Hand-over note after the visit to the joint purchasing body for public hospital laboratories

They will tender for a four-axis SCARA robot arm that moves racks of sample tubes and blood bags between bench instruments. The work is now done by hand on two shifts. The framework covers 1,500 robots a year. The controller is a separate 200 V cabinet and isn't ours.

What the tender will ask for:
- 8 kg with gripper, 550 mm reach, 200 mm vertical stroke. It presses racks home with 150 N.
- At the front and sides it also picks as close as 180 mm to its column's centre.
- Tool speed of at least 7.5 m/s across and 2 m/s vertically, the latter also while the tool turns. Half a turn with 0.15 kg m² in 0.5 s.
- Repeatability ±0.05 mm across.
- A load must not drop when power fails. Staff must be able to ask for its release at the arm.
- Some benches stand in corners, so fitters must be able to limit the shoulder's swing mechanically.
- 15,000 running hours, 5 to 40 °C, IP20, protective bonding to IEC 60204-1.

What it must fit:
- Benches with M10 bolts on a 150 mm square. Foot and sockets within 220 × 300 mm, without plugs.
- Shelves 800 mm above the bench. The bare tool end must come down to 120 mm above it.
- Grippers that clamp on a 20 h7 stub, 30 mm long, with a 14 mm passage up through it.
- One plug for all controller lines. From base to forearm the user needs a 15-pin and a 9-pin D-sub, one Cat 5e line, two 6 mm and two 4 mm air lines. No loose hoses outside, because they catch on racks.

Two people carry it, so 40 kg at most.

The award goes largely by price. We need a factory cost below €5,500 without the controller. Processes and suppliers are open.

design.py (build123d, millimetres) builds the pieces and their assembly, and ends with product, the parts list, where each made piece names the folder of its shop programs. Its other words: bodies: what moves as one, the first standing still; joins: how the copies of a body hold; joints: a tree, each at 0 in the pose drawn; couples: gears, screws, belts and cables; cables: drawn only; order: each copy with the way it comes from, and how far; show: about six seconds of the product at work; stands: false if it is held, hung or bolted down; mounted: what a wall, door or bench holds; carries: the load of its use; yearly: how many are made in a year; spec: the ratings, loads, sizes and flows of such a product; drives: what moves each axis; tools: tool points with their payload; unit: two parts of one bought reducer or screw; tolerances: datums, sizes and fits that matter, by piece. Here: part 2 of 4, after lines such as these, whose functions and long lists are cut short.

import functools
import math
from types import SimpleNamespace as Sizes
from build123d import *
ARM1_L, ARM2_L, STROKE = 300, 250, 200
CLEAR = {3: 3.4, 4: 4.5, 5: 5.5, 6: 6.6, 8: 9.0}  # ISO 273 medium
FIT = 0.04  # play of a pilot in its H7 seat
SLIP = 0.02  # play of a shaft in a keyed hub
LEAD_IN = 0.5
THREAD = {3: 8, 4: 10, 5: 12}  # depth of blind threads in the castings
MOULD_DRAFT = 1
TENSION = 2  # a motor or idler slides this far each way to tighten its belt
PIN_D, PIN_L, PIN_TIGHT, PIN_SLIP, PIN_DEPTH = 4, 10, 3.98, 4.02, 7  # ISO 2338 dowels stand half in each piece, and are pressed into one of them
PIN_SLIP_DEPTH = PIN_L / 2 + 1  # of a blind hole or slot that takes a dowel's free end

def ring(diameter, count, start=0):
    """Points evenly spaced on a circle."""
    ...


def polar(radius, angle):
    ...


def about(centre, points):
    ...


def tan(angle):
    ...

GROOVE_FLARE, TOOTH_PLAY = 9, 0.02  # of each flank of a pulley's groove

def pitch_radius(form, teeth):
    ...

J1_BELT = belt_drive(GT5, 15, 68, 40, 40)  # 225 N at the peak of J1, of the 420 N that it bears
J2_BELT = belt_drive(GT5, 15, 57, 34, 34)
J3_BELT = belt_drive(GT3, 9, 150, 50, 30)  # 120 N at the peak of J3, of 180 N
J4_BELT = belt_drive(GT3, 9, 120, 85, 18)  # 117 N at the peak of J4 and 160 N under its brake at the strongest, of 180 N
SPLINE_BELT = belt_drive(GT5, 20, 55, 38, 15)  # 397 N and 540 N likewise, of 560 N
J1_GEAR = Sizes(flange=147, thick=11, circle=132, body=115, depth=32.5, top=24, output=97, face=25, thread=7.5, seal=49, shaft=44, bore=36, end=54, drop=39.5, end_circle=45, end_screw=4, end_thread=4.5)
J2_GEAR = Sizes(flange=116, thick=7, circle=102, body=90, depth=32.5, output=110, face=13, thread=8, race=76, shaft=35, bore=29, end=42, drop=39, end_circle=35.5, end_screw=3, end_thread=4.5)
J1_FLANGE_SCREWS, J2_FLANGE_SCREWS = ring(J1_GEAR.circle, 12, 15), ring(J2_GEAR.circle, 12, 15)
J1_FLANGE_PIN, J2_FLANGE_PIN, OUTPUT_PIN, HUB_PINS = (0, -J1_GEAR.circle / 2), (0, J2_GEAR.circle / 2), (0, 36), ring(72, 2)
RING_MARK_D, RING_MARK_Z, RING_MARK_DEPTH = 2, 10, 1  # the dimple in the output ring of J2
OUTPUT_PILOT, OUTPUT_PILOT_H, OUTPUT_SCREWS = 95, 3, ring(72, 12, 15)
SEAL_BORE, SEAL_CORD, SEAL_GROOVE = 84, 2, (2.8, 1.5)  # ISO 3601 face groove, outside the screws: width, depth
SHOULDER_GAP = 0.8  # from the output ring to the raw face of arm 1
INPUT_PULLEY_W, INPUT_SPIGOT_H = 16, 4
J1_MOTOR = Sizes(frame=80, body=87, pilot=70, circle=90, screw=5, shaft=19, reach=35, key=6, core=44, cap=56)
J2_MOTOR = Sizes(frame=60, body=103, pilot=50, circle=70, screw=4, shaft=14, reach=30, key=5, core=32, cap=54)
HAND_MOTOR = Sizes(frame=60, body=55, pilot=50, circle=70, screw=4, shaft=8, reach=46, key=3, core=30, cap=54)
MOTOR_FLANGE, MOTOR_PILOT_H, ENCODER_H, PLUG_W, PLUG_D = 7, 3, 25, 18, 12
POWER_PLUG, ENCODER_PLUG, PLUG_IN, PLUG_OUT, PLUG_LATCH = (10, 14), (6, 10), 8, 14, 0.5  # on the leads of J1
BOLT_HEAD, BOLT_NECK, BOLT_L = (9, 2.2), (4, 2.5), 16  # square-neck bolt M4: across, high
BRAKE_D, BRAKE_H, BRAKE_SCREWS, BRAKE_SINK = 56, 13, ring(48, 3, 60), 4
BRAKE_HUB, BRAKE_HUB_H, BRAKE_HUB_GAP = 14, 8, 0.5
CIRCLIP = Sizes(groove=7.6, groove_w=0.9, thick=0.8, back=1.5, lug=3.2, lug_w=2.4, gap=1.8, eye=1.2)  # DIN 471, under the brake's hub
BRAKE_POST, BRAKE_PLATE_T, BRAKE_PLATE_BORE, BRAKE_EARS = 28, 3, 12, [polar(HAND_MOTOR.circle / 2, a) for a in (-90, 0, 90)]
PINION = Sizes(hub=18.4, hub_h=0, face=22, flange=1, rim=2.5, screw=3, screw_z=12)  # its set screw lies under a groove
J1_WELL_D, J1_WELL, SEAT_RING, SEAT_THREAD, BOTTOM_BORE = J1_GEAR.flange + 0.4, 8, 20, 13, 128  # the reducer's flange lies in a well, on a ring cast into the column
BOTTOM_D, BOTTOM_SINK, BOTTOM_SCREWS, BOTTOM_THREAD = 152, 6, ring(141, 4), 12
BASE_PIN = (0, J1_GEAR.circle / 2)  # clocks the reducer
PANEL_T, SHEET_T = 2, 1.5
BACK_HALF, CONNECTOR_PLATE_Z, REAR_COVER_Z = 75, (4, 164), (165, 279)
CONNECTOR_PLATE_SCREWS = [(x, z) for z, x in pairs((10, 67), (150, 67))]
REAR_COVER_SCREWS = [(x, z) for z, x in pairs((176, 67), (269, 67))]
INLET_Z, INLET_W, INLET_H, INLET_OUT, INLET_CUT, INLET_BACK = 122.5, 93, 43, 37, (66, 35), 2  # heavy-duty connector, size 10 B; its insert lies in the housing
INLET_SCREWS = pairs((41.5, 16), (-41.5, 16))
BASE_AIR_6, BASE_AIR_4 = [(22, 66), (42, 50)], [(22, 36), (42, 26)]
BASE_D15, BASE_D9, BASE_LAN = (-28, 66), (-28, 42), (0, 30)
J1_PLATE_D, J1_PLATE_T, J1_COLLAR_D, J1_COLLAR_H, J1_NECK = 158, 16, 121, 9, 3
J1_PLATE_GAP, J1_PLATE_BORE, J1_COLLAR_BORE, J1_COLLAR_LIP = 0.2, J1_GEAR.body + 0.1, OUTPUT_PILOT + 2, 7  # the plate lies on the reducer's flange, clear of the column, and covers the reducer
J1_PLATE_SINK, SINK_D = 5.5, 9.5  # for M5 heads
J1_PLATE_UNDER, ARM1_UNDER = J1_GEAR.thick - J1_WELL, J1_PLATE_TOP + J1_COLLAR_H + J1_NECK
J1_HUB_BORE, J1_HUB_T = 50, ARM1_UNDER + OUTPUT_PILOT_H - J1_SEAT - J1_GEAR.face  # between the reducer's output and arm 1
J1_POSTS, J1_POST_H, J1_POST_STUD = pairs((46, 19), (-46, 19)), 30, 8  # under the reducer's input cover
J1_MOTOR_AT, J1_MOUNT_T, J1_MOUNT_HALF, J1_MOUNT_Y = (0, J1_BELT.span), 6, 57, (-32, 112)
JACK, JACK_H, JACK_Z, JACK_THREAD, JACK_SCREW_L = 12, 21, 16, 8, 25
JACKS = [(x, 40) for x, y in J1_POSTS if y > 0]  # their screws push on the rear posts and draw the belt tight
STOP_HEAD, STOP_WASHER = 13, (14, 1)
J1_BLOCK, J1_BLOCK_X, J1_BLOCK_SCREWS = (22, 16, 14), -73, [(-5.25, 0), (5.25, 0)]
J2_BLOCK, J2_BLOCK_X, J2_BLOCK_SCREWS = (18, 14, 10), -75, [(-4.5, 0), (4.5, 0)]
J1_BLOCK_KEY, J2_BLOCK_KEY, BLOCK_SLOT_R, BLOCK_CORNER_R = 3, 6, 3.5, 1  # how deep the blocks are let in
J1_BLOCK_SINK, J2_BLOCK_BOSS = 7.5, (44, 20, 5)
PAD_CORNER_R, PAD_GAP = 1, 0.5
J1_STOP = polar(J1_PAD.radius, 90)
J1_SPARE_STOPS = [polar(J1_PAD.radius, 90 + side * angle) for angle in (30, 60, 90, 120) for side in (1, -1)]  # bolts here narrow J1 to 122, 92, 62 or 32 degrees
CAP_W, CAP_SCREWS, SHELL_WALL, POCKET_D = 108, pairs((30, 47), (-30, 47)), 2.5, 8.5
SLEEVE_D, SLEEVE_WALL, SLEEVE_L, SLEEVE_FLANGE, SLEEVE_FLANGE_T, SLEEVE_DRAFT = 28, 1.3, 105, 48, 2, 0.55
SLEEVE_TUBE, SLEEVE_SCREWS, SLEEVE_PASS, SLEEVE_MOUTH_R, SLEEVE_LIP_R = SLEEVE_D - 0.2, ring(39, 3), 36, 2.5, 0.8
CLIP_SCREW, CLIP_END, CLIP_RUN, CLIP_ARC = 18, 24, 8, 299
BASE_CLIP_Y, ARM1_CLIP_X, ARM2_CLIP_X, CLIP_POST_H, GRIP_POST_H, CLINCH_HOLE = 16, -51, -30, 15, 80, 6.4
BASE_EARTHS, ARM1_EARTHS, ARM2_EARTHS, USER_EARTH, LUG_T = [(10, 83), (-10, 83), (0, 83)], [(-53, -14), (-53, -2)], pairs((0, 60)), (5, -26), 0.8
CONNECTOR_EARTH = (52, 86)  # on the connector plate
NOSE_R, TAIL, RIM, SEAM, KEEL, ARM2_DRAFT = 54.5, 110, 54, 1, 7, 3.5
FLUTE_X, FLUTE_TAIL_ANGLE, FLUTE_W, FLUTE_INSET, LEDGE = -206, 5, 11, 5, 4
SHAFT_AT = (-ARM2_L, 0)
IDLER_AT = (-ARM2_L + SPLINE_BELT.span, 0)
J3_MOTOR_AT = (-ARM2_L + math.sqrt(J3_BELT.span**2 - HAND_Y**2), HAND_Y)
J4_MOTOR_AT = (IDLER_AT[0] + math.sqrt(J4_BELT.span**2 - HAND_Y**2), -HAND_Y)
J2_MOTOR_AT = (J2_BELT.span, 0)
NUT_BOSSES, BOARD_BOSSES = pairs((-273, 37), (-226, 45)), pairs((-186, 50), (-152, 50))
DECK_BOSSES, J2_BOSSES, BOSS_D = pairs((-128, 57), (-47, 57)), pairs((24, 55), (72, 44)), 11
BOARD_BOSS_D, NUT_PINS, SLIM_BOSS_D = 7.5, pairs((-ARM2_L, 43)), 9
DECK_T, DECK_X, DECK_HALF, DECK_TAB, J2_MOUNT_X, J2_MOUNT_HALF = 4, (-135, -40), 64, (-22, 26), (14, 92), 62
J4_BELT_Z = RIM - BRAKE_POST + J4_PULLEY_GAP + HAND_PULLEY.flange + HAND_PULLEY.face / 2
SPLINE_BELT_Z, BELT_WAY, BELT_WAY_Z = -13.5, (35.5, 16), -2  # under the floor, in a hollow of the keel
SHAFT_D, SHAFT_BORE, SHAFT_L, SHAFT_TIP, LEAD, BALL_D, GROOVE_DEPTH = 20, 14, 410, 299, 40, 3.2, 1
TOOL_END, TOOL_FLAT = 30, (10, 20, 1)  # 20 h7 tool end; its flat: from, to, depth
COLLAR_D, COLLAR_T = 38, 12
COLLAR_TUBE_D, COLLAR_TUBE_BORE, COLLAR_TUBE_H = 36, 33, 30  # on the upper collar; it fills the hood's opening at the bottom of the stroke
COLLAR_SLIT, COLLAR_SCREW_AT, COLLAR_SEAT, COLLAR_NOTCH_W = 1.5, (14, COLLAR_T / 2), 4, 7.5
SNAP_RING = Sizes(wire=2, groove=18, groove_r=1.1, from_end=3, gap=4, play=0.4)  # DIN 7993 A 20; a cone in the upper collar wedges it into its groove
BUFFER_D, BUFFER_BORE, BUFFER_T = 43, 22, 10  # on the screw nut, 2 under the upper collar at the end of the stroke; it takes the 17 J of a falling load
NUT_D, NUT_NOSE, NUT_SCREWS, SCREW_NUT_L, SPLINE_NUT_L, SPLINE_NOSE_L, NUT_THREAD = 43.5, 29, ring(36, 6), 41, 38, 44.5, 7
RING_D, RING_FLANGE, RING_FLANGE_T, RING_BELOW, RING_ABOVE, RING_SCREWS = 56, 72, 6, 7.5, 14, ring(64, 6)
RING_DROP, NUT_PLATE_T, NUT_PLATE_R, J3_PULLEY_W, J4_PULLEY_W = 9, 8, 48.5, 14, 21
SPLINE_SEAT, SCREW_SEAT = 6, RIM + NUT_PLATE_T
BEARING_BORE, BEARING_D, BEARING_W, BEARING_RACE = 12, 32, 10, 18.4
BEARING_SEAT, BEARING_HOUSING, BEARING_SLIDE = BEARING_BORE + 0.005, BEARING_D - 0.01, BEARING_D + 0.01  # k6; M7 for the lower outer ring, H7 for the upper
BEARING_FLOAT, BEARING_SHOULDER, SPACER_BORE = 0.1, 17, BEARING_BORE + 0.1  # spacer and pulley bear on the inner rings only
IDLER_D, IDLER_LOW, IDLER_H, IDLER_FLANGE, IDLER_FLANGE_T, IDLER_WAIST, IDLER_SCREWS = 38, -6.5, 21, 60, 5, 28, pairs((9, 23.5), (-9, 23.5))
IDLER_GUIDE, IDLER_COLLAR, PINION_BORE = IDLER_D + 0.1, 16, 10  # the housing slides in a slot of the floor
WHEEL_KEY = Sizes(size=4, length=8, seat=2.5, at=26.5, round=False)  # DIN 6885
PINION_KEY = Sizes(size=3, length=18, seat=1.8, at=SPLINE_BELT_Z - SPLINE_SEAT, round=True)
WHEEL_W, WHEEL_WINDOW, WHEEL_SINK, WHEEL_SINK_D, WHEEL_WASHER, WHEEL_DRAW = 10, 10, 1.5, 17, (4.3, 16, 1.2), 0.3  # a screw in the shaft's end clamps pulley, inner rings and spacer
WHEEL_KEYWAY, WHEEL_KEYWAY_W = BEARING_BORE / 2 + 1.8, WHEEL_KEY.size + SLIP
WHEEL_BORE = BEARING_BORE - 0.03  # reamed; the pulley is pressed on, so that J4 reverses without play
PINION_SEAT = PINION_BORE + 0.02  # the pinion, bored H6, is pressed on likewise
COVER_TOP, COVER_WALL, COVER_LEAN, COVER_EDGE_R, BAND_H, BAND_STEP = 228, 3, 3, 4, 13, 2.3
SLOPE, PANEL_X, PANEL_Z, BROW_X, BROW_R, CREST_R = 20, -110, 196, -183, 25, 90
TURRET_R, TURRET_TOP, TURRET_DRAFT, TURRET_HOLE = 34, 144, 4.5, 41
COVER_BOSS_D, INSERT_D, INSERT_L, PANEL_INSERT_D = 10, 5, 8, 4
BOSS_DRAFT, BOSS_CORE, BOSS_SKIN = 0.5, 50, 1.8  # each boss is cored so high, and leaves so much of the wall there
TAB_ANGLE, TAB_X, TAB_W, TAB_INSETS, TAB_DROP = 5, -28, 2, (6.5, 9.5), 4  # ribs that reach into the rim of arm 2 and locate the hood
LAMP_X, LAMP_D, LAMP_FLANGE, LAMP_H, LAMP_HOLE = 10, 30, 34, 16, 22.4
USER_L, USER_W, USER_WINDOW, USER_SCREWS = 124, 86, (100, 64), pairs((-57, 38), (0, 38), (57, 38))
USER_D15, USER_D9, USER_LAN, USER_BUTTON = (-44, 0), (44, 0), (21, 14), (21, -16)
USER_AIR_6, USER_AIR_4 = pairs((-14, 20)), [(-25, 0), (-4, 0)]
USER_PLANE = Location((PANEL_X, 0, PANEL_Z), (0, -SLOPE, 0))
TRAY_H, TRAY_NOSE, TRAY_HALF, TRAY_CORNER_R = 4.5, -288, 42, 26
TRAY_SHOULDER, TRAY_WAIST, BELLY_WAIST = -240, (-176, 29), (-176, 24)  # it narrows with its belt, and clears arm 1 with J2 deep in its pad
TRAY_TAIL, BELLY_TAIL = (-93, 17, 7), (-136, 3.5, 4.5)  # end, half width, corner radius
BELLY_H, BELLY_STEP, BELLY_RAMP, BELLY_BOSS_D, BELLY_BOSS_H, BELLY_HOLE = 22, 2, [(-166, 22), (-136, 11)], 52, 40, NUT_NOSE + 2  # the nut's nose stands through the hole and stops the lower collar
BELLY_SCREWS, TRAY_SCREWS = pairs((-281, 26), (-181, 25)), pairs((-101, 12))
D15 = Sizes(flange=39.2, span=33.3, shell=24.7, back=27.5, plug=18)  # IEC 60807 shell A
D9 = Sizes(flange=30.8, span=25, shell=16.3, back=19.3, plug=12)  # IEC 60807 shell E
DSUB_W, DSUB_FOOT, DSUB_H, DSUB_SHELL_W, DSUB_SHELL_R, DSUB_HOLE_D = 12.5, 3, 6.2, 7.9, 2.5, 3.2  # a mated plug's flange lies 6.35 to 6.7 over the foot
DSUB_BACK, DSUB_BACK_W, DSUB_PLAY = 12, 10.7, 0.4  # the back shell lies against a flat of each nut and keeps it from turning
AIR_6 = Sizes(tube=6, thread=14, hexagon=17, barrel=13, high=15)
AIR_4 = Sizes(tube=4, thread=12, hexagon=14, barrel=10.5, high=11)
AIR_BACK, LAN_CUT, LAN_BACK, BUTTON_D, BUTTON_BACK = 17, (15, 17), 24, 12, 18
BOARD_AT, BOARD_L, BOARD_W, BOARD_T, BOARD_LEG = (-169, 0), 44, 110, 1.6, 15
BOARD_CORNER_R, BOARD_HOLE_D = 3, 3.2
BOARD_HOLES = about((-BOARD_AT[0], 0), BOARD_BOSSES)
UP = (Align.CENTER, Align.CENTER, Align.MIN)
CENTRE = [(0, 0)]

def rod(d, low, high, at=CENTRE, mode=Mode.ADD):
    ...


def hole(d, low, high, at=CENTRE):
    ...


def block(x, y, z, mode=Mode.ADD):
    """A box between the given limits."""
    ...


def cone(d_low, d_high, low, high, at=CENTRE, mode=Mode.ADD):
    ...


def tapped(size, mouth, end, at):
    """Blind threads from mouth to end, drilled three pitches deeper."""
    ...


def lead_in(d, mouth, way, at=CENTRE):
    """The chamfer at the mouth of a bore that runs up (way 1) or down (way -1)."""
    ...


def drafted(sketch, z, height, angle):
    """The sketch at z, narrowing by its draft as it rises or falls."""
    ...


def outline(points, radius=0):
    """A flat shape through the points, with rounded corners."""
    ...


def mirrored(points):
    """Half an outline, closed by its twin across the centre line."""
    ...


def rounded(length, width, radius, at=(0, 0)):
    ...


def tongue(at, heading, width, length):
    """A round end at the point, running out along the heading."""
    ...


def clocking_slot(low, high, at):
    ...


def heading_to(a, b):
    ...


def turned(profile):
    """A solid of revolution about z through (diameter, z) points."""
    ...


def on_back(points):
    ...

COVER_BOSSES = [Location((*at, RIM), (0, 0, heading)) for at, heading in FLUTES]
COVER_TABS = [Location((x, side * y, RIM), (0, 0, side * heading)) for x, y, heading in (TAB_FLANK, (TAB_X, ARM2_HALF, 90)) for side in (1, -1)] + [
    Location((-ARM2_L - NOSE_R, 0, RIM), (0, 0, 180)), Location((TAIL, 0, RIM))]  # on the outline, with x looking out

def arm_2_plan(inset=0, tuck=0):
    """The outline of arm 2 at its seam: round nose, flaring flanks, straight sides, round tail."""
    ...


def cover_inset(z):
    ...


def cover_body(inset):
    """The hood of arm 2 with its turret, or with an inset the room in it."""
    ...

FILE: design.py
@functools.cache
def cover_outside():
    with BuildPart() as cover:
        add(cover_body(0))
        add(drafted(arm_2_plan(), RIM, BAND_H, MOULD_DRAFT))
        with Locations(*COVER_TABS):
            add(drafted(rounded(TAB_INSETS[1] - TAB_INSETS[0], TAB_W, 0.5, (-sum(TAB_INSETS) / 2, 0)), 0, -TAB_DROP, 3))
        cone(TURRET_HOLE, TURRET_HOLE + 0.4, TURRET_TOP - COVER_WALL - 1, TURRET_TOP + 1, [SHAFT_AT], Mode.SUBTRACT)
        cone(LAMP_HOLE, LAMP_HOLE + 0.2, COVER_TOP - COVER_WALL - 1, COVER_TOP + 1, [(LAMP_X, 0)], Mode.SUBTRACT)
        with BuildPart(mode=Mode.SUBTRACT):  # window under the user panel
            add(drafted(rounded(USER_WINDOW[0] * math.cos(math.radians(SLOPE)) + 3, USER_WINDOW[1] + 2, 6, (PANEL_X + 1, 0)), PANEL_Z + 25, -55, MOULD_DRAFT))
    return cover.part


def cover_post(width, inner, radius):
    """A boss or rib that stands on the rim, from x = inner into the leaning wall on its +x, where it fades."""
    high = COVER_TOP - RIM
    grow = high * tan(BOSS_DRAFT)
    return drafted(rounded(2 * (grow - inner) + width, width + 2 * grow, radius + grow, (width / 2, 0)), high, -high - 1, BOSS_DRAFT)


def boss_core():
    """The insert's hole, closed all round, and the pin above it, which is flattened along the wall."""
    with BuildPart() as pin:
        cone(INSERT_D, INSERT_D - 2 * (BOSS_CORE - INSERT_L) * tan(BOSS_DRAFT), INSERT_L, BOSS_CORE)
        split(bisect_by=Plane((FLUTE_INSET - cover_inset(RIM) - BOSS_SKIN, 0, 0), z_dir=(1, 0, tan(COVER_LEAN))), keep=Keep.BOTTOM)
        rod(INSERT_D, 0, INSERT_L + 1)
    return pin.part


@functools.cache
def cover_room():
    with BuildPart() as room:
        add(cover_body(COVER_WALL))
        add(drafted(arm_2_plan(COVER_WALL), RIM, BAND_H - COVER_WALL, MOULD_DRAFT))
        with Locations(*COVER_BOSSES):
            add(cover_post(COVER_BOSS_D, -COVER_BOSS_D / 2, COVER_BOSS_D / 2 - 0.1), mode=Mode.SUBTRACT)
            add(boss_core())
        with Locations(*COVER_TABS):
            add(cover_post(TAB_W, -TAB_INSETS[1], 0.5), mode=Mode.SUBTRACT)
    return room.part


def make_arm_2_cover():
    with BuildPart() as cover:
        add(cover_outside())
        add(cover_room(), mode=Mode.SUBTRACT)
        with Locations(USER_PLANE):
            hole(PANEL_INSERT_D, -COVER_WALL - 1, 1, USER_SCREWS)
    return cover.part


def belly_plan(inset, waist, tail, shrink):
    with BuildSketch() as plan:
        half, (x, y) = TRAY_HALF - inset, waist
        Polygon(*mirrored([(TRAY_NOSE + inset, half), (TRAY_SHOULDER, half), (x, y - inset), (tail[0] - shrink, tail[1] - shrink * 0.6)]), align=None)
        fillet(plan.vertices().group_by(Axis.X)[2], 20)
        fillet(plan.vertices().group_by(Axis.X)[1], 80)
        fillet(plan.vertices().group_by(Axis.X)[-1], tail[2] - shrink)
        fillet(plan.vertices().group_by(Axis.X)[0], TRAY_CORNER_R - inset)
    return plan.sketch


def belly_body(inset):
    """The blue cover hanging from z = 0: tray, belly and boss, or with an inset the room in them."""
    (x0, z0), (x1, z1) = BELLY_RAMP
    with BuildPart() as body:
        add(drafted(belly_plan(BELLY_STEP + inset, BELLY_WAIST, BELLY_TAIL, inset), 0, inset - BELLY_H, 2))
        with BuildSketch(Plane.XZ):
            Polygon((x0, inset * 1.06 - z0), (x0 - 30, inset * 1.06 - z0 - (z0 - z1)), (x1, -BELLY_H - 20), (x1, inset * 1.06 - z1), align=None)
        extrude(amount=TRAY_HALF, both=True, mode=Mode.SUBTRACT)
        add(drafted(belly_plan(inset, TRAY_WAIST, TRAY_TAIL, inset), 0, inset - TRAY_H, 2))
        cone(BELLY_BOSS_D - 1 - 2 * inset, BELLY_BOSS_D + 0.5 - 2 * inset, inset - BELLY_BOSS_H, inset - BELLY_H + 1, [SHAFT_AT])
    return Pos(ARM2_L, 0) * body.part


def belly_notches(grow):
    """The grooves down to the six screw seats, or the walls round them."""
    seats = [(at, math.degrees(math.atan2(at[1], min(at[0] + ARM2_L, 0))), TRAY_H) for at in BELLY_SCREWS] + [(at, math.copysign(75, at[1]), 2.5) for at in TRAY_SCREWS]
    return [Pos(ARM2_L, 0) * drafted(tongue(at, heading, 8 + 2 * grow, 10), -BELLY_H - 1, BELLY_H + (2 if grow else 1 - seat), MOULD_DRAFT) for at, heading, seat in seats]


@functools.cache
def belly_outside():
    with BuildPart() as cover:
        add(belly_body(0))
        add(belly_notches(0), mode=Mode.SUBTRACT)
        cone(CLEAR[3] + 0.2, CLEAR[3], -TRAY_H, 0, about((ARM2_L, 0), BELLY_SCREWS + TRAY_SCREWS), Mode.SUBTRACT)
        cone(BELLY_HOLE + 0.3, BELLY_HOLE, -BELLY_BOSS_H - 1, SHELL_WALL + 1 - BELLY_BOSS_H, mode=Mode.SUBTRACT)
    return cover.part


@functools.cache
def belly_room():
    with BuildPart() as room:
        add(belly_body(SHELL_WALL))
        add(belly_notches(2), mode=Mode.SUBTRACT)
    return room.part


def make_lower_cover():
    with BuildPart() as cover:
        add(belly_outside())
        add(belly_room(), mode=Mode.SUBTRACT)
    return cover.part


# ---- Plates
def motor_screws(motor, at=(0, 0)):
    return about(at, ring(motor.circle, 4, 45))


def slots(at, width, heading, longer=0):
    """Slots in a sketch that let a belt be tightened along the heading."""
    with Locations(*at):
        SlotCenterToCenter(2 * TENSION + longer, width, rotation=heading, mode=Mode.SUBTRACT)


def fork(plate, width, heading, front):
    """Opens a motor plate from its axis to its front edge, so that it comes off sideways while the harness stays in."""
    add(tongue(polar(-TENSION, heading), heading, width, 2 * front), mode=Mode.SUBTRACT)
    fillet(plate.vertices().filter_by(lambda v: abs(math.hypot(v.X, v.Y) - math.hypot(front, width / 2)) < 0.01), 3)


def cutouts(at, width, height, radius=1):
    with Locations(*at):
        RectangleRounded(width, height, radius, mode=Mode.SUBTRACT)


def dsub_screws(shell, at, upright):
    return about(at, [(0, shell.span / 2), (0, -shell.span / 2)] if upright else [(shell.span / 2, 0), (-shell.span / 2, 0)])


J3_HEADING, J4_HEADING = heading_to(SHAFT_AT, J3_MOTOR_AT), heading_to(IDLER_AT, J4_MOTOR_AT)
HAND_BOLTS = [about(at, [polar(HAND_MOTOR.circle / 2, turn)])[0] for at, turn in ((J3_MOTOR_AT, -135), (J4_MOTOR_AT, 135))]  # the belts pass under their heads
BASE_DSUB_SCREWS = dsub_screws(D15, BASE_D15, False) + dsub_screws(D9, BASE_D9, False)
USER_DSUB_SCREWS = dsub_screws(D15, USER_D15, True) + dsub_screws(D9, USER_D9, True)


def make_j1_plate():
    top, brim = J1_PLATE_T, J1_PLATE_T + J1_COLLAR_H
    with BuildPart() as plate:
        rod(J1_PLATE_D, J1_PLATE_GAP, top)
        chamfer(plate.edges().group_by(Axis.Z)[-1], LEAD_IN)
        rod(J1_COLLAR_D, top, brim)
        hole(J1_COLLAR_BORE, 0, brim)
        chamfer(plate.edges().group_by(Axis.Z)[-1], LEAD_IN)
        hole(J1_PLATE_BORE, 0, brim - J1_COLLAR_LIP)
        hole(J1_WELL_D, 0, J1_PLATE_UNDER)
        lead_in(J1_PLATE_BORE, J1_PLATE_UNDER, 1)
        hole(CLEAR[5], 0, top, J1_FLANGE_SCREWS)
        hole(SINK_D, top - J1_PLATE_SINK, top, J1_FLANGE_SCREWS)
        hole(PIN_SLIP, 0, top, [J1_FLANGE_PIN])
        hole(8, 0, top, [J1_STOP] + J1_SPARE_STOPS)
    return plate.part


def make_j1_hub():
    with BuildPart() as hub:
        rod(OUTPUT_PILOT - FIT, 0, J1_HUB_T)
        hole(J1_HUB_BORE, 0, J1_HUB_T)
        chamfer(hub.edges().filter_by(GeomType.CIRCLE), LEAD_IN)
        hole(CLEAR[5], 0, J1_HUB_T, OUTPUT_SCREWS)
        hole(PIN_TIGHT, 0, J1_HUB_T, HUB_PINS)
        hole(PIN_TIGHT, J1_HUB_T - PIN_DEPTH, J1_HUB_T, [OUTPUT_PIN])
    return hub.part


def make_j1_motor_plate():
    with BuildPart() as plate:
        with BuildSketch() as shape:
            add(outline(mirrored([(J1_MOUNT_Y[0], J1_MOUNT_HALF), (JACKS[0][1] + JACK, J1_MOUNT_HALF), (J1_MOUNT_Y[1], J1_MOTOR.frame / 2 + 2)]), 8).rotate(Axis.Z, 90))
            slots(J1_POSTS, CLEAR[6], 90)
            fork(shape, SLEEVE_PASS, -90, -J1_MOUNT_Y[0])
        extrude(amount=J1_MOUNT_T)
        hole(J1_MOTOR.pilot + 0.2, 0, J1_MOUNT_T, [J1_MOTOR_AT])
        hole(5, 0, J1_MOUNT_T, motor_screws(J1_MOTOR, J1_MOTOR_AT))
        hole(CLEAR[5], 0, J1_MOUNT_T, JACKS)
    return plate.part


def make_j2_motor_plate():
    front, back = J2_MOUNT_X
    with BuildPart() as plate:
        with BuildSketch() as shape:
            add(outline(mirrored([(front, J2_MOUNT_HALF), (33, J2_MOUNT_HALF), (42, 54), (78, 51), (back, 30)]), 5))
            slots(J2_BOSSES, CLEAR[5], 0)
            Circle(SLEEVE_PASS / 2, mode=Mode.SUBTRACT)
        extrude(amount=DECK_T)
        hole(J2_MOTOR.pilot + 0.2, 0, DECK_T, [J2_MOTOR_AT])
        hole(4, 0, DECK_T, motor_screws(J2_MOTOR, J2_MOTOR_AT))
    return plate.part


def make_hand_motor_plate():
    with BuildPart() as plate:
        with BuildSketch():
            (front, back), (tab, tab_half) = DECK_X, DECK_TAB
            add(outline(mirrored([(front, DECK_HALF), (back, DECK_HALF), (back, tab_half), (tab, tab_half)]), 6))
            for at, heading, bolt in zip((J3_MOTOR_AT, J4_MOTOR_AT), (J3_HEADING, J4_HEADING), HAND_BOLTS):
                slots([at], HAND_MOTOR.pilot + 0.2, heading)
                slots(motor_screws(HAND_MOTOR, at), CLEAR[4], heading)
                slots([bolt], CLEAR[4], heading, BOLT_NECK[0] / 2)
        extrude(amount=DECK_T)
        hole(CLEAR[5], 0, DECK_T, DECK_BOSSES)
        hole(5, 0, DECK_T, [(ARM2_CLIP_X, CLIP_SCREW)])
    return plate.part

def make_brake_plate():
    with BuildPart() as plate:
        with BuildSketch() as shape:
            Circle(BRAKE_D / 2 + 1)
            for x, y in BRAKE_EARS:
                add(tongue((x, y), heading_to((x, y), (0, 0)), 10, 12))
            fillet(shape.vertices().filter_by(lambda v: abs(math.hypot(v.X, v.Y) - BRAKE_D / 2 - 1) < 0.01 and v.X > -10), 2)
        extrude(amount=BRAKE_PLATE_T)
        hole(BRAKE_PLATE_BORE, 0, BRAKE_PLATE_T)
        hole(CLEAR[4], 0, BRAKE_PLATE_T, BRAKE_EARS)
        hole(3, 0, BRAKE_PLATE_T, BRAKE_SCREWS)
    return plate.part


NUT_PLATE_SCREWS, NUT_PLATE_PINS = about((ARM2_L, 0), NUT_BOSSES), about((ARM2_L, 0), NUT_PINS)


def make_nut_plate():
    with BuildPart() as plate:
        with BuildSketch():
            add(outline(mirrored([(-NUT_PLATE_R + 5, 17), (-26, 42.5), (-2, 49), (35, 54), (NUT_PLATE_R - 5, 22)]), 6))
        extrude(amount=NUT_PLATE_T)
        hole(RING_D, 0, NUT_PLATE_T)
        lead_in(RING_D, NUT_PLATE_T, -1)
        hole(4, 0, NUT_PLATE_T, RING_SCREWS)
        hole(CLEAR[4], 0, NUT_PLATE_T, NUT_PLATE_SCREWS)
        hole(PIN_SLIP, 0, NUT_PLATE_T, NUT_PLATE_PINS)
    return plate.part


def make_bottom_plate():
    with BuildPart() as plate:
        rod(BOTTOM_D - 1, 0, SHEET_T)
        hole(CLEAR[4], 0, SHEET_T, BOTTOM_SCREWS)
        hole(CLINCH_HOLE, 0, SHEET_T, [(CLIP_SCREW, BASE_CLIP_Y)])
    return plate.part


def make_rear_cover():
    low, high = REAR_COVER_Z
    with BuildPart() as plate:
        extrude(rounded(2 * BACK_HALF, high - low, 3, (0, -(low + high) / 2)), amount=PANEL_T)
        hole(CLEAR[4], 0, PANEL_T, on_back(REAR_COVER_SCREWS))
    return plate.part


def make_connector_plate():
    low, high = CONNECTOR_PLATE_Z
    with BuildPart() as plate:
        with BuildSketch():
            add(rounded(2 * BACK_HALF, high - low, 3, (0, -(low + high) / 2)))
            cutouts([(0, -INLET_Z)], *INLET_CUT, 2)
            cutouts(on_back([BASE_D15]), D15.back + DSUB_PLAY, DSUB_BACK_W + DSUB_PLAY)
            cutouts(on_back([BASE_D9]), D9.back + DSUB_PLAY, DSUB_BACK_W + DSUB_PLAY)
            cutouts(on_back([BASE_LAN]), *LAN_CUT, 0.8)
        extrude(amount=PANEL_T)
        hole(CLEAR[4], 0, PANEL_T, on_back(CONNECTOR_PLATE_SCREWS + [CONNECTOR_EARTH]) + about((0, -INLET_Z), INLET_SCREWS))
        hole(DSUB_HOLE_D, 0, PANEL_T, on_back(BASE_DSUB_SCREWS))
        hole(AIR_6.thread + 0.4, 0, PANEL_T, on_back(BASE_AIR_6))
        hole(AIR_4.thread + 0.4, 0, PANEL_T, on_back(BASE_AIR_4))
    return plate.part


def make_user_panel():
    with BuildPart() as plate:
        with BuildSketch():
            RectangleRounded(USER_L, USER_W, 5)
            cutouts([USER_D15], DSUB_BACK_W + DSUB_PLAY, D15.back + DSUB_PLAY)
            cutouts([USER_D9], DSUB_BACK_W + DSUB_PLAY, D9.back + DSUB_PLAY)
            cutouts([USER_LAN], *LAN_CUT, 0.8)
        extrude(amount=SHEET_T)
        hole(CLEAR[3], 0, SHEET_T, USER_SCREWS)
        hole(DSUB_HOLE_D, 0, SHEET_T, USER_DSUB_SCREWS)
        hole(CLEAR[4], 0, SHEET_T, [USER_EARTH])
        hole(AIR_6.thread + 0.4, 0, SHEET_T, USER_AIR_6)
        hole(AIR_4.thread + 0.4, 0, SHEET_T, USER_AIR_4)
        hole(BUTTON_D + 0.2, 0, SHEET_T, [USER_BUTTON])
    return plate.part


def make_gyro_board():
    with BuildPart() as board:
        with BuildSketch():
            RectangleRounded(BOARD_L, BOARD_W, BOARD_CORNER_R)
        extrude(amount=BOARD_T)
        hole(BOARD_HOLE_D, 0, BOARD_T, BOARD_HOLES)
    return board.part


# ---- Pulleys
def tip_diameter(form, teeth):
    return 2 * (pitch_radius(form, teeth) - form.land)


def toothed(form, teeth):
    """The section of a pulley, with a groove on +x: round bottom, flaring flanks, rounded tips."""
    tip = tip_diameter(form, teeth) / 2
    x, y = polar(form.bottom_r, 90 + GROOVE_FLARE)
    with BuildSketch() as groove:
        Circle(form.bottom_r)
        Polygon(*mirrored([(x, y), (x + form.deep, y + form.deep * tan(GROOVE_FLARE))]), align=None)
    with BuildSketch() as wheel:
        Circle(tip)
        with PolarLocations(tip - form.deep + form.bottom_r, teeth):
            add(groove.sketch, mode=Mode.SUBTRACT)
        fillet(wheel.vertices().filter_by(lambda v: math.hypot(v.X, v.Y) > tip - 0.001), form.tip_r)
    return wheel.sketch


def face_pulley(belt, width, pilot, screws, size, bore=0):
    """A pulley that is screwed to a face and centred by its pilot, which goes through unless a smaller bore follows."""
    with BuildPart() as pulley:
        extrude(toothed(belt.form, belt.driven), amount=width)
        hole(pilot, 0, INPUT_SPIGOT_H)
        hole(bore or pilot, 0, width)
        lead_in(pilot, 0, 1)
        hole(CLEAR[size], 0, width, screws)
    return pulley.part


def make_j1_pulley():
    return face_pulley(J1_BELT, INPUT_PULLEY_W, J1_GEAR.end, ring(J1_GEAR.end_circle, 6), J1_GEAR.end_screw, J1_GEAR.bore)


def make_j2_pulley():
    return face_pulley(J2_BELT, INPUT_PULLEY_W, J2_GEAR.end, ring(J2_GEAR.end_circle, 6), J2_GEAR.end_screw, J2_GEAR.bore)


def make_screw_pulley():
    return face_pulley(J3_BELT, J3_PULLEY_W, NUT_NOSE, NUT_SCREWS, 3)


def make_spline_pulley():
    return face_pulley(SPLINE_BELT, J4_PULLEY_W, NUT_NOSE, NUT_SCREWS, 3)


WHEEL_H = J4_BELT_Z + WHEEL_W / 2 - SPLINE_SEAT - IDLER_H


def make_idler_pulley():
    with BuildPart() as pulley:
        extrude(Pos(0, 0, WHEEL_H - WHEEL_W) * toothed(J4_BELT.form, J4_BELT.driven), amount=WHEEL_W)
        rod(BEARING_SHOULDER, 0, WHEEL_H - WHEEL_W)
        hole(WHEEL_BORE, 0, WHEEL_H)
        hole(WHEEL_SINK_D, WHEEL_H - WHEEL_SINK, WHEEL_H)
        block((0, WHEEL_KEYWAY), (-WHEEL_KEYWAY_W / 2, WHEEL_KEYWAY_W / 2), (0, WHEEL_H), Mode.SUBTRACT)
        hole(WHEEL_WINDOW, 0, WHEEL_H, IDLER_SCREWS)  # a key reaches the housing's screws through these
    return pulley.part


# ---- Turned and milled pieces
PINION_TOP = SPLINE_BELT_Z + PINION.face / 2 + PINION.flange - SPLINE_SEAT
IDLER_ENDS = (SPLINE_BELT_Z - PINION.face / 2 - PINION.flange - SPLINE_SEAT, IDLER_H + WHEEL_H - WHEEL_SINK - WHEEL_DRAW)
SPACER_L = IDLER_H - IDLER_LOW - 2 * BEARING_W


def keyseat(key):
    """The centres of its two ends; that of a square-ended key runs out of the shaft."""
    half = (key.length - key.size) / 2
    return (key.at - half, key.at + half) if key.round else (key.at - key.length / 2, IDLER_ENDS[1])


def make_idler_shaft():
    low, high = IDLER_ENDS
    with BuildPart() as shaft:
        rod(PINION_SEAT, low, PINION_TOP)
        rod(IDLER_COLLAR, PINION_TOP, IDLER_LOW)
        rod(BEARING_SEAT, IDLER_LOW, high)
        chamfer(shaft.edges().group_by(Axis.Z)[0] + shaft.edges().group_by(Axis.Z)[-1], LEAD_IN)
        for key, d in ((WHEEL_KEY, BEARING_BORE), (PINION_KEY, PINION_BORE)):
            start, end = keyseat(key)
            extrude(Plane.YZ.offset(d / 2 - key.seat) * tongue((0, start), 90, key.size, end - start), amount=key.size, mode=Mode.SUBTRACT)
        tapped(4, high, high - THREAD[4], CENTRE)
    return shaft.part


def make_idler_spacer():
    with BuildPart() as spacer:
        rod(BEARING_SHOULDER, 0, SPACER_L)
        hole(SPACER_BORE, 0, SPACER_L)
    return spacer.part


def make_idler_housing():
    with BuildPart() as housing:
        with BuildSketch():
            Circle(IDLER_FLANGE / 2)
            slots(IDLER_SCREWS, CLEAR[4], 0)
        extrude(amount=IDLER_FLANGE_T)
        rod(IDLER_D, IDLER_LOW, IDLER_H)
        chamfer(housing.edges().group_by(Axis.Z)[0], LEAD_IN)
        hole(IDLER_WAIST, IDLER_LOW, IDLER_H)
        hole(BEARING_HOUSING, IDLER_LOW, IDLER_LOW + BEARING_W)
        hole(BEARING_SLIDE, IDLER_H - BEARING_W - BEARING_FLOAT, IDLER_H)
        lead_in(BEARING_HOUSING, IDLER_LOW, 1)
        lead_in(BEARING_SLIDE, IDLER_H, -1)
    return housing.part


def sleeve_outside():
    with BuildPart() as sleeve:
        cone(SLEEVE_TUBE - 2 * SLEEVE_L * tan(SLEEVE_DRAFT), SLEEVE_TUBE, -SLEEVE_L, 0)
        rod(SLEEVE_FLANGE, 0, SLEEVE_FLANGE_T)
        hole(CLEAR[3], 0, SLEEVE_FLANGE_T, SLEEVE_SCREWS)
    return sleeve.part


def make_cable_sleeve():
    """Its bore is 23.2 at the narrowest, for a bundle of 19, and both mouths are rounded."""
    bore = SLEEVE_TUBE - 2 * SLEEVE_WALL
    with BuildPart() as sleeve:
        add(sleeve_outside())
        cone(bore - 2 * SLEEVE_L * tan(SLEEVE_DRAFT), bore + 2 * SLEEVE_FLANGE_T * tan(SLEEVE_DRAFT), -SLEEVE_L, SLEEVE_FLANGE_T, mode=Mode.SUBTRACT)
        fillet(sleeve.edges().group_by(Axis.Z)[-1].sort_by(SortBy.LENGTH)[-2], SLEEVE_MOUTH_R)
        fillet(sleeve.edges().group_by(Axis.Z)[0].sort_by(SortBy.LENGTH)[0], SLEEVE_LIP_R)
    return sleeve.part


def split_collar():
    with BuildPart() as collar:
        rod(COLLAR_D, 0, COLLAR_T)
        hole(SHAFT_D, 0, COLLAR_T)
        chamfer(collar.edges().filter_by(GeomType.CIRCLE), LEAD_IN)
        with Locations(Plane.YZ):
            hole(4, -COLLAR_D / 2, 0, [COLLAR_SCREW_AT])
            hole(CLEAR[4], 0, COLLAR_SEAT, [COLLAR_SCREW_AT])
        extrude(Plane.YZ.offset(COLLAR_SEAT) * tongue(COLLAR_SCREW_AT, 0, COLLAR_NOTCH_W, COLLAR_D), amount=COLLAR_D, mode=Mode.SUBTRACT)
        block((-COLLAR_SLIT / 2, COLLAR_SLIT / 2), (0, COLLAR_D), (0, COLLAR_T), Mode.SUBTRACT)
    return collar.part


# wide enough for the snap ring to spring in; its floor is a cone of 45 degrees, which ends at this depth
COLLAR_RECESS = (SHAFT_D + 2 * SNAP_RING.wire + SNAP_RING.play, SNAP_RING.from_end + SNAP_RING.wire / math.sqrt(2) + SLIP)


def make_stop_collar():
    diameter, depth = COLLAR_RECESS
    low, slope, top = COLLAR_T - depth, (diameter - SHAFT_D) / 2, COLLAR_T + COLLAR_TUBE_H
    with BuildPart() as collar:
        add(split_collar())
        rod(COLLAR_TUBE_D, COLLAR_T, top)
        chamfer(collar.edges().group_by(Axis.Z)[-1], LEAD_IN)
        hole(COLLAR_TUBE_BORE, COLLAR_T, top)
        lead_in(COLLAR_TUBE_BORE, top, -1)
        block((-COLLAR_SLIT / 2, COLLAR_SLIT / 2), (0, COLLAR_D), (COLLAR_T, top), Mode.SUBTRACT)  # the tube is slit too, so that the collar can close
        cone(SHAFT_D, diameter, low, low + slope, mode=Mode.SUBTRACT)
        hole(diameter, low + slope, COLLAR_T)
        lead_in(diameter, COLLAR_T, -1)
    return collar.part


def make_stroke_buffer():
    with BuildPart() as buffer:
        rod(BUFFER_D, 0, BUFFER_T)
        hole(BUFFER_BORE, 0, BUFFER_T)
    return buffer.part


def make_lower_collar():
    with BuildPart() as collar:
        add(split_collar())
        with Locations(Plane.XZ):
            hole(3, 0, COLLAR_D / 2, [(0, COLLAR_T / 2)])
    return collar.part


def make_j1_stop_block():
    length, width, height = J1_BLOCK
    with BuildPart() as stop:
        extrude(rounded(length, width, BLOCK_CORNER_R), amount=height)
        hole(CLEAR[5], 0, height, J1_BLOCK_SCREWS)
        hole(SINK_D, height - J1_BLOCK_SINK, height, J1_BLOCK_SCREWS)
    return stop.part


def make_j2_stop_block():
    length, width, height = J2_BLOCK
    with BuildPart() as stop:
        extrude(rounded(length, width, BLOCK_CORNER_R), amount=height)
        hole(5, 0, height, J2_BLOCK_SCREWS)
    return stop.part


def wedge(pad):
    """The corners of a wedge on its block's +y flank, seen from the joint's axis: along the block, then back along the face."""
    (x, y), (across, along) = polar(pad.radius, 180 - pad.touch), polar(STOP_HEAD / 2 + pad.face, 90 - pad.slant)
    return [(end, pad.foot) for end in pad.x] + [(end, y - along - (end - x + across) * tan(pad.slant)) for end in pad.x[::-1]]


def make_stop_pad(pad):
    with BuildPart() as rubber:
        extrude(outline(wedge(pad), PAD_CORNER_R), amount=pad.high / 2, both=True)
    return rubber.part


def make_stop_face(pad):
    with BuildPart() as face:
        extrude(rounded(math.dist(*wedge(pad)[2:]) - PAD_CORNER_R, pad.high, PAD_CORNER_R), amount=pad.face)
    return face.part


def make_jack_block():
    with BuildPart() as jack:
        Box(JACK, JACK, JACK_H, align=UP)
        tapped(5, 0, JACK_THREAD, CENTRE)
        with Locations(Plane.XZ):
            hole(5, -JACK / 2, JACK / 2, [(0, JACK_Z)])
    return jack.part


# ---- Bought: reducers, their teeth and rollers
def make_j1_reducer_housing():
    gear = J1_GEAR
    with BuildPart() as housing:
        rod(gear.body - FIT, -gear.depth, gear.top)
        chamfer(housing.edges().filter_by(GeomType.CIRCLE), LEAD_IN)
        rod(gear.flange, 0, gear.thick)
        hole(gear.output + 0.9, 2, gear.top)  # the output turns in here, on crossed rollers
        hole(gear.shaft + 0.2, -gear.depth, 2)
        hole(CLEAR[5], 0, gear.thick, J1_FLANGE_SCREWS)
        hole(PIN_TIGHT, 0, gear.thick, [BASE_PIN, J1_FLANGE_PIN])
        hole(6, -gear.depth, J1_POST_STUD + 2 - gear.depth, J1_POSTS)
    return housing.part


def make_j1_reducer_output():
    gear = J1_GEAR
    with BuildPart() as output:
        rod(gear.output, 2.1, gear.face)
        chamfer(output.edges().filter_by(GeomType.CIRCLE), LEAD_IN)
        hole(gear.shaft + 0.2, 0, gear.face)
        hole(gear.seal, gear.face - 2, gear.face)
        hole(5, gear.face - gear.thread, gear.face, OUTPUT_SCREWS)
        hole(PIN_SLIP, gear.face - PIN_SLIP_DEPTH, gear.face, HUB_PINS[:1])
        clocking_slot(gear.face - PIN_SLIP_DEPTH, gear.face, HUB_PINS[1])
    return output.part


def make_j2_reducer_housing():
    gear = J2_GEAR
    with BuildPart() as housing:
        rod(gear.flange, 0, gear.thick)
        rod(gear.body - FIT, -gear.depth, 0)
        chamfer(housing.edges().group_by(Axis.Z)[0] + housing.edges().group_by(Axis.Z)[-1], LEAD_IN)
        hole(gear.race + 0.2, -gear.depth / 3, gear.thick)  # the output turns in here, on crossed rollers
        hole(gear.shaft + 0.2, -gear.depth, 0)
        hole(PIN_TIGHT, 0, PIN_L / 2, [J2_FLANGE_PIN])
        hole(4, 0, gear.thick, J2_FLANGE_SCREWS)
    return housing.part


def make_j2_reducer_output():
    gear, top = J2_GEAR, J2_GEAR.face + OUTPUT_PILOT_H
    with BuildPart() as output:
        rod(OUTPUT_PILOT - FIT, gear.thick + 0.2, top)
        chamfer(output.edges().group_by(Axis.Z)[-1], LEAD_IN)
        rod(gear.output - FIT, gear.thick + 0.2, gear.face - SHOULDER_GAP)
        rod(gear.race, 0.1 - gear.depth / 3, top)
        hole(gear.shaft + 0.2, -gear.depth, top)
        hole(5, top - gear.thread, top, OUTPUT_SCREWS)
        hole(PIN_SLIP, top - PIN_SLIP_DEPTH, top, [OUTPUT_PIN])
        with Locations(Plane.XZ):
            hole(RING_MARK_D, gear.output / 2 - RING_MARK_DEPTH, gear.output / 2, [(0, RING_MARK_Z)])
        with BuildSketch(Plane.XY.offset(top)):
            Circle((SEAL_BORE + SEAL_CORD + SEAL_GROOVE[0]) / 2)
            Circle((SEAL_BORE + SEAL_CORD - SEAL_GROOVE[0]) / 2, mode=Mode.SUBTRACT)
        extrude(amount=-SEAL_GROOVE[1], mode=Mode.SUBTRACT)
    return output.part


def make_reducer_input(gear):
    with BuildPart() as shaft:
        rod(gear.end - SLIP, -gear.drop, -gear.depth - 0.2)
        rod(gear.shaft, -gear.drop, gear.face + 1)
        hole(gear.bore, -gear.drop, gear.face + 1)
        hole(gear.end_screw, -gear.drop, gear.end_thread - gear.drop, ring(gear.end_circle, 6))
    return shaft.part


def make_o_ring():
    with BuildPart() as seal:
        Torus((SEAL_BORE + SEAL_CORD) / 2, SEAL_CORD / 2)
    return seal.part


# ---- Bought: servo motors and brakes
def power_plug(motor):
    """Where the motor's cable leaves, toward the tail."""
    return motor.frame / 2 + PLUG_D / 2, 0, motor.body - 6


def encoder_plug(motor):
    return -motor.cap / 2 - 4, 0, motor.body + ENCODER_H - 5


def make_motor_plug(size, play=0):
    """Two cut corners key it and two barbs latch it; the socket's mouth lies on z = 0. With play, it is the room in the socket."""
    thick, wide = (side + 2 * play for side in size)
    with BuildPart() as plug:
        with BuildSketch(Plane.XY.offset(-PLUG_IN)) as section:
            Rectangle(thick, wide)
            chamfer(section.vertices().group_by(Axis.X)[-1], 1)
        extrude(amount=PLUG_IN + PLUG_OUT)
        with BuildSketch(Plane.YZ):
            Polygon(*[(y, z) for z, y in mirrored([(1 - PLUG_IN, wide / 2), (play - PLUG_IN / 2, wide / 2 + PLUG_LATCH)])], align=None)
        extrude(amount=1.5 + play, both=True)
    return plug.part


def make_motor_stator(motor):
    with BuildPart() as stator:
        with BuildSketch() as frame:
            Rectangle(motor.frame, motor.frame)
            chamfer(frame.vertices(), 2)
        extrude(amount=motor.body)
        for x, y in motor_screws(motor):  # the corners are relieved for the screws
            extrude(Pos(0, 0, MOTOR_FLANGE) * tongue((x, y), heading_to((0, 0), (x, y)), motor.screw + 9, 12), amount=motor.body, mode=Mode.SUBTRACT)
        rod(motor.pilot, -MOTOR_PILOT_H, 0)
        block((motor.frame / 2, motor.frame / 2 + PLUG_D), (-PLUG_W / 2, PLUG_W / 2), (motor.body - 26, power_plug(motor)[2]))
        hole(motor.screw + 0.5, 0, MOTOR_FLANGE, motor_screws(motor))
        hole(motor.shaft + 0.1, -MOTOR_PILOT_H, motor.body)
        hole(motor.core + 1, 11.8, motor.body - 9.8)
        if motor is J1_MOTOR:
            add(Pos(power_plug(motor)) * make_motor_plug(POWER_PLUG, 0.05), mode=Mode.SUBTRACT)
    return stator.part


def key_top(bore, key):
    """How far from the axis a set screw meets the key."""
    return bore / 2 + 0.4 * key


def make_motor_rotor(motor):
    with BuildPart() as rotor:
        rod(motor.shaft - SLIP, -motor.reach, motor.body + 12)
        chamfer(rotor.edges().group_by(Axis.Z)[0], LEAD_IN)
        rod(motor.core, 12, motor.body - 10)
        block((0, key_top(motor.shaft, motor.key)), (-motor.key / 2, motor.key / 2), (3 - motor.reach, -7))
        if motor is HAND_MOTOR:
            with BuildSketch(Plane.XY.offset(-DECK_T - BRAKE_POST - BRAKE_PLATE_T - BRAKE_HUB_GAP - BRAKE_HUB_H)):
                Circle(motor.shaft / 2)
                Circle(CIRCLIP.groove / 2, mode=Mode.SUBTRACT)
            extrude(amount=-CIRCLIP.groove_w, mode=Mode.SUBTRACT)
    return rotor.part


def make_motor_encoder(motor):
    x, _, z = encoder_plug(motor)
    with BuildPart() as encoder:
        rod(motor.cap, motor.body, motor.body + ENCODER_H)
        fillet(encoder.edges().group_by(Axis.Z)[-1], 3)
        block((x - 4, x + 8), (-7, 7), (motor.body + 6, z))
        hole(motor.shaft + 0.5, motor.body, motor.body + 13)
        if motor is J1_MOTOR:
            add(Pos(encoder_plug(motor)) * make_motor_plug(ENCODER_PLUG, 0.05), mode=Mode.SUBTRACT)
    return encoder.part


def make_brake_body():
    with BuildPart() as brake:
        rod(BRAKE_D, 0, 2)  # friction flange
        rod(BRAKE_D, 4.6, BRAKE_H)  # armature, springs and coil
        rod(5.5, 2, 4.6, BRAKE_SCREWS)
        hole(1.5 * BRAKE_HUB, 0, BRAKE_H)
        hole(3.2, 0, BRAKE_H, BRAKE_SCREWS)
        hole(6, BRAKE_H - BRAKE_SINK, BRAKE_H, BRAKE_SCREWS)
    return brake.part


def make_brake_disc():
    with BuildPart() as disc:
        with BuildSketch(Plane.XY.offset(2.15)):
            Circle(18)
            Rectangle(BRAKE_HUB + 0.06, BRAKE_HUB + 0.06, mode=Mode.SUBTRACT)
        extrude(amount=2.3)
    return disc.part


def make_brake_hub():
    """The keyway lies on +y and the set screw on +x."""
    shaft, key = HAND_MOTOR.shaft, HAND_MOTOR.key
    with BuildPart() as hub:
        with BuildSketch(Plane.XY.offset(BRAKE_HUB_GAP)):
            RectangleRounded(BRAKE_HUB, BRAKE_HUB, 1.5)
            Circle(shaft / 2, mode=Mode.SUBTRACT)
            Rectangle(key, key_top(shaft, key) + 0.2, align=(Align.CENTER, Align.MIN), mode=Mode.SUBTRACT)
        extrude(amount=BRAKE_HUB_H)
        with Locations(Plane.YZ):
            hole(3, 0, BRAKE_HUB, [(0, BRAKE_HUB_H - 2)])
    return hub.part


def make_circlip():
    inner, across = CIRCLIP.groove / 2, (CIRCLIP.gap + CIRCLIP.lug_w) / 2
    with BuildPart() as clip:
        with BuildSketch() as flat:
            with Locations((0, 0.2 * CIRCLIP.back)):
                Circle(inner + 0.8 * CIRCLIP.back)
            with Locations((-across, -0.6 * inner), (across, -0.6 * inner)):
                Rectangle(CIRCLIP.lug_w, inner + CIRCLIP.lug, align=(Align.CENTER, Align.MAX))
            Circle(inner + CIRCLIP.lug, mode=Mode.INTERSECT)
            Circle(inner, mode=Mode.SUBTRACT)
            Rectangle(CIRCLIP.gap, inner + 2 * CIRCLIP.lug, align=(Align.CENTER, Align.MAX), mode=Mode.SUBTRACT)
            fillet(flat.vertices(), 0.15 * CIRCLIP.back)
            down = math.sqrt((inner + CIRCLIP.lug - CIRCLIP.eye) ** 2 - across**2)
            with Locations((-across, -down), (across, -down)):
                Circle(CIRCLIP.eye / 2, mode=Mode.SUBTRACT)
        extrude(amount=CIRCLIP.thick)
    return clip.part


# ---- Bought: belts and flanged pulleys
def make_flanged_pulley(belt, pulley, bore, key):
    """The hub's end lies on z = 0; a groove, the keyway and the set screw lie on +x."""
    rim = tip_diameter(belt.form, belt.driver) + 2 * pulley.rim
    low = pulley.hub_h + pulley.flange
    top = low + pulley.face + pulley.flange
    with BuildPart() as wheel:
        extrude(Pos(0, 0, low) * toothed(belt.form, belt.driver), amount=pulley.face)
        if pulley.hub_h:
            rod(pulley.hub, 0, pulley.hub_h)
        rod(rim, pulley.hub_h, low)
        rod(rim, low + pulley.face, top)
        hole(bore, 0, top)
        block((0, key_top(bore, key) + 0.2), (-key / 2, key / 2), (0, top), Mode.SUBTRACT)
        with Locations(Plane.YZ):
            hole(pulley.screw, 0, pulley.hub, [(0, pulley.screw_z)])
    return wheel.part


def mesh_offset(belt, turn):
    """How far along the belt its first tooth lies, when the driven pulley is turned so far from the line of centres."""
    return (math.pi / 2 - belt.lean - math.radians(turn)) * belt.r1 % belt.form.pitch


def driver_turn(belt, turn):
    """The turn of the driving pulley at which its grooves take the belt's teeth."""
    along = (mesh_offset(belt, turn) - belt.span * math.cos(belt.lean)) % belt.form.pitch
    return math.degrees(math.pi / 2 - belt.lean - along / belt.r2) % (360 / belt.driver)


def make_belt(belt, turn=0):
    """The driven pulley stands on the origin and the driving one on +x."""
    form, lean = belt.form, belt.lean
    run = belt.span * math.cos(lean)
    wrap = belt.r2 * (math.pi - 2 * lean)

    def point(s, out):
        s %= belt.teeth * form.pitch
        if s < run:
            return (belt.r1 + out) * math.sin(lean) + s * math.cos(lean), (belt.r1 + out) * math.cos(lean) - s * math.sin(lean)
        if s < run + wrap:
            return about((belt.span, 0), [polar(belt.r2 + out, math.degrees(math.pi / 2 - lean - (s - run) / belt.r2))])[0]
        if s < 2 * run + wrap:
            x, y = point(2 * run + wrap - s - 1e-9, out)
            return x, -y
        return polar(belt.r1 + out, math.degrees(lean - math.pi / 2 - (s - 2 * run - wrap) / belt.r1))

    def tooth(s):
        """The corners of one tooth, which keeps its shape on a pulley."""
        (x, y), (x1, y1) = point(s, -form.land), point(s, 1 - form.land)
        return [(x + u * (y1 - y) - depth * (x1 - x), y - u * (x1 - x) - depth * (y1 - y)) for u, depth in [(-u, depth) for u, depth in flank[::-1]] + flank]

    r, centre = form.bottom_r - TOOTH_PLAY, form.deep - form.bottom_r
    flank = about((0, centre), [polar(r, angle) for angle in (75, 42, GROOVE_FLARE)]) + [(r / math.cos(math.radians(GROOVE_FLARE)) + centre * tan(GROOVE_FLARE), 0)]
    inside = [corner for k in range(belt.teeth) for corner in tooth(mesh_offset(belt, turn) + k * form.pitch)]
    a, b = point(0, form.back), point(run, form.back)
    with BuildPart() as loop:
        with BuildLine(Plane.XY.offset(-belt.width / 2)) as back:
            Line(a, b)
            ThreePointArc(b, (belt.span + belt.r2 + form.back, 0), (b[0], -b[1]))
            Line((b[0], -b[1]), (a[0], -a[1]))
            ThreePointArc((a[0], -a[1]), (-belt.r1 - form.back, 0), a)
        extrude(Face(back.wire(), [Wire.make_polygon([(x, y, -belt.width / 2) for x, y in inside])]), amount=belt.width, dir=(0, 0, 1))
    return loop.part

# ---- Bought: ball screw spline and bearings
def make_tool_shaft():
    """The tip lies on z = 0. The straight grooves run from end to end and the helices out at the top, so that the nuts pass."""
    pitch, track, start, d = LEAD / 2, SHAFT_D / 2 + BALL_D / 2 - GROOVE_DEPTH, TOOL_END + COLLAR_T, SHAFT_D - SLIP
    splines = [polar(track + 0.3, a) for a in (65, 115, 245, 295)]
    path = Edge.make_helix(LEAD, 0.8 * LEAD, track, center=(0, 0, -0.15 * LEAD))
    groove = Solid.sweep(Face(Wire.make_circle(BALL_D / 2, Plane(path @ 0, z_dir=path % 0))), path, is_frenet=True)
    with BuildPart() as length:  # one pitch of the grooved part
        rod(d, 0, pitch)
        for turn in (45, 225):
            add(Rot(0, 0, turn) * groove, mode=Mode.SUBTRACT)
        hole(BALL_D, 0, pitch, splines)
        hole(SHAFT_BORE, 0, pitch)
    count, rest = divmod(SHAFT_L - start, pitch)
    with BuildPart() as end:
        add(length.part)
        add(turned([(0, 0), (d + 2, 0), (d + 2, rest - LEAD_IN - 1), (d - 2 * LEAD_IN, rest), (0, rest)]), mode=Mode.INTERSECT)
        with Locations((0, 0, rest - SNAP_RING.from_end)):
            Torus(SNAP_RING.groove / 2 + SNAP_RING.groove_r, SNAP_RING.groove_r, mode=Mode.SUBTRACT)
    with BuildPart() as shaft:
        rod(d, 0, start)
        chamfer(shaft.edges().group_by(Axis.Z)[0], LEAD_IN)
        hole(BALL_D, 0, start, splines)
        hole(SHAFT_BORE, 0, start)
        block((-SHAFT_D, TOOL_FLAT[2] - SHAFT_D / 2), (-SHAFT_D, SHAFT_D), TOOL_FLAT[:2], Mode.SUBTRACT)
        with Locations(Plane.XZ):  # locating dimple
            cone(4, 0.2, -SHAFT_D / 2, 2 - SHAFT_D / 2, [(0, TOOL_FLAT[0])], Mode.SUBTRACT)
        add([Pos(0, 0, start + k * pitch) * length.part for k in range(int(count))] + [Pos(0, 0, SHAFT_L - rest) * end.part])
    return shaft.part


def make_snap_ring():
    with BuildPart() as wire:
        Torus((SNAP_RING.groove + SNAP_RING.wire) / 2, SNAP_RING.wire / 2)
        block((0, SHAFT_D), (-SNAP_RING.gap / 2, SNAP_RING.gap / 2), (-SNAP_RING.wire, SNAP_RING.wire), Mode.SUBTRACT)
    return wire.part


def make_nut_ring():
    with BuildPart() as bearing:
        rod(RING_D - FIT, -RING_BELOW, RING_ABOVE)
        chamfer(bearing.edges().filter_by(GeomType.CIRCLE), LEAD_IN)
        rod(RING_FLANGE, 0, RING_FLANGE_T)
        hole(NUT_D + 0.2, -RING_BELOW, RING_ABOVE)
        hole(NUT_D + 5.1, -4.05, 10.05)  # two rows of balls run here
        hole(CLEAR[4], 0, RING_FLANGE_T, RING_SCREWS)
    return bearing.part


def make_ball_nut(length, nose):
    with BuildPart() as nut:
        rod(NUT_D, -RING_DROP, length - RING_DROP)
        rod(NUT_NOSE - FIT, -RING_DROP - nose, -RING_DROP)
        chamfer(nut.edges().group_by(Axis.Z)[0] + nut.edges().group_by(Axis.Z)[-1], LEAD_IN)
        rod(NUT_D + 5, -4, 10)
        hole(SHAFT_D + 0.04, -RING_DROP - nose, length)
        hole(3, -RING_DROP, NUT_THREAD - RING_DROP, NUT_SCREWS)
    return nut.part


def make_bearing_ring(outer):
    with BuildPart() as race:
        rod(BEARING_D if outer else BEARING_RACE, 0, BEARING_W)
        hole(BEARING_RACE + 0.1 if outer else BEARING_BORE, 0, BEARING_W)
        chamfer(race.edges().filter_by(GeomType.CIRCLE).group_by(SortBy.RADIUS)[-1 if outer else 0], 0.3)
    return race.part


def make_key(key):
    with BuildPart() as feather:
        with BuildSketch(Plane.YZ):
            if key.round:
                SlotOverall(key.length, key.size, rotation=90)
            else:
                Rectangle(key.size, key.length)
        extrude(amount=key.size)
    return feather.part


# ---- Bought: fasteners
CAP_HEAD = {3: (5.5, 2.5), 4: (7, 3), 5: (8.5, 4), 6: (10, 5), 8: (13, 6)}  # ISO 4762: head, key
BUTTON_HEAD = {3: (5.7, 1.65, 2), 4: (7.6, 2.2, 2.5)}  # ISO 7380: head, height, key
HEXAGON = {3: 5.5, 4: 7, 5: 8, 6: 10}


def hexagon(across, low, high, mode=Mode.ADD):
    with BuildSketch(Plane.XY.offset(low)) as section:
        RegularPolygon(across / 2, 6, major_radius=False)
    extrude(section.sketch, amount=high - low, mode=mode)


@functools.cache
def make_cap_screw(size, length):
    head, key = CAP_HEAD[size]
    with BuildPart() as screw:
        rod(head, 0, size)
        rod(size, -length, 0)
        chamfer(screw.edges().group_by(Axis.Z)[0] + screw.edges().group_by(Axis.Z)[-1], size / 10)
        hexagon(key, 0.45 * size, size, Mode.SUBTRACT)
    return screw.part


@functools.cache
def make_button_screw(size, length):
    head, height, key = BUTTON_HEAD[size]
    with BuildPart() as screw:
        with BuildSketch(Plane.XZ):
            with BuildLine():
                Polyline((0.65 * key, height), (0, height), (0, -length), (size / 2, -length), (size / 2, 0), (head / 2, 0), (head / 2, 0.15 * height))
                RadiusArc((head / 2, 0.15 * height), (0.65 * key, height), -0.6 * head)
            make_face()
        revolve(axis=Axis.Z)
        hexagon(key, 0.35 * height, height, Mode.SUBTRACT)
    return screw.part


@functools.cache
def make_set_screw(size, length):
    with BuildPart() as screw:
        rod(size, -length, 0)
        chamfer(screw.edges().group_by(Axis.Z)[0], 0.12 * size)
        hexagon(size / 2, -0.4 * length, 0, Mode.SUBTRACT)
    return screw.part


@functools.cache
def make_nut(size, across, height):
    with BuildPart() as nut:
        hexagon(across, 0, height)
        hole(size, 0, height)
    return nut.part


def make_post(size, length, stud):
    """A hexagon standoff: its stud points down from z = 0."""
    with BuildPart() as post:
        hexagon(HEXAGON[size], 0, length)
        rod(size, -stud, 0)
        hole(size, length - 2 * size - 1, length)
    return post.part


def make_brake_post():
    with BuildPart() as post:
        hexagon(HEXAGON[4], 0, BRAKE_POST)
        hole(4, 0, BRAKE_POST)
    return post.part


def make_square_neck_bolt():
    across, high = BOLT_NECK
    with BuildPart() as bolt:
        rod(BOLT_HEAD[0], 0, BOLT_HEAD[1])
        fillet(bolt.edges().group_by(Axis.Z)[-1], 0.8 * BOLT_HEAD[1])
        block((-across / 2, across / 2), (-across / 2, across / 2), (-high, 0))
        rod(4, -BOLT_L, -high)
    return bolt.part


@functools.cache
def make_insert(size, diameter, length):
    with BuildPart() as insert:
        rod(diameter, -length, 0)
        hole(size, -length, 0)
    return insert.part


def make_dowel():
    with BuildPart() as pin:
        rod(PIN_D, 0, PIN_L)
        chamfer(pin.edges().filter_by(GeomType.CIRCLE), PIN_D / 10)
    return pin.part


def make_washer(bore, diameter, thickness):
    with BuildPart() as washer:
        rod(diameter, 0, thickness)
        hole(bore, 0, thickness)
    return washer.part


def make_clinch_nut():
    with BuildPart() as nut:
        rod(8.7, 0, 2)
        rod(CLINCH_HOLE, -0.9, 0)
        hole(5, -0.9, 2)
    return nut.part
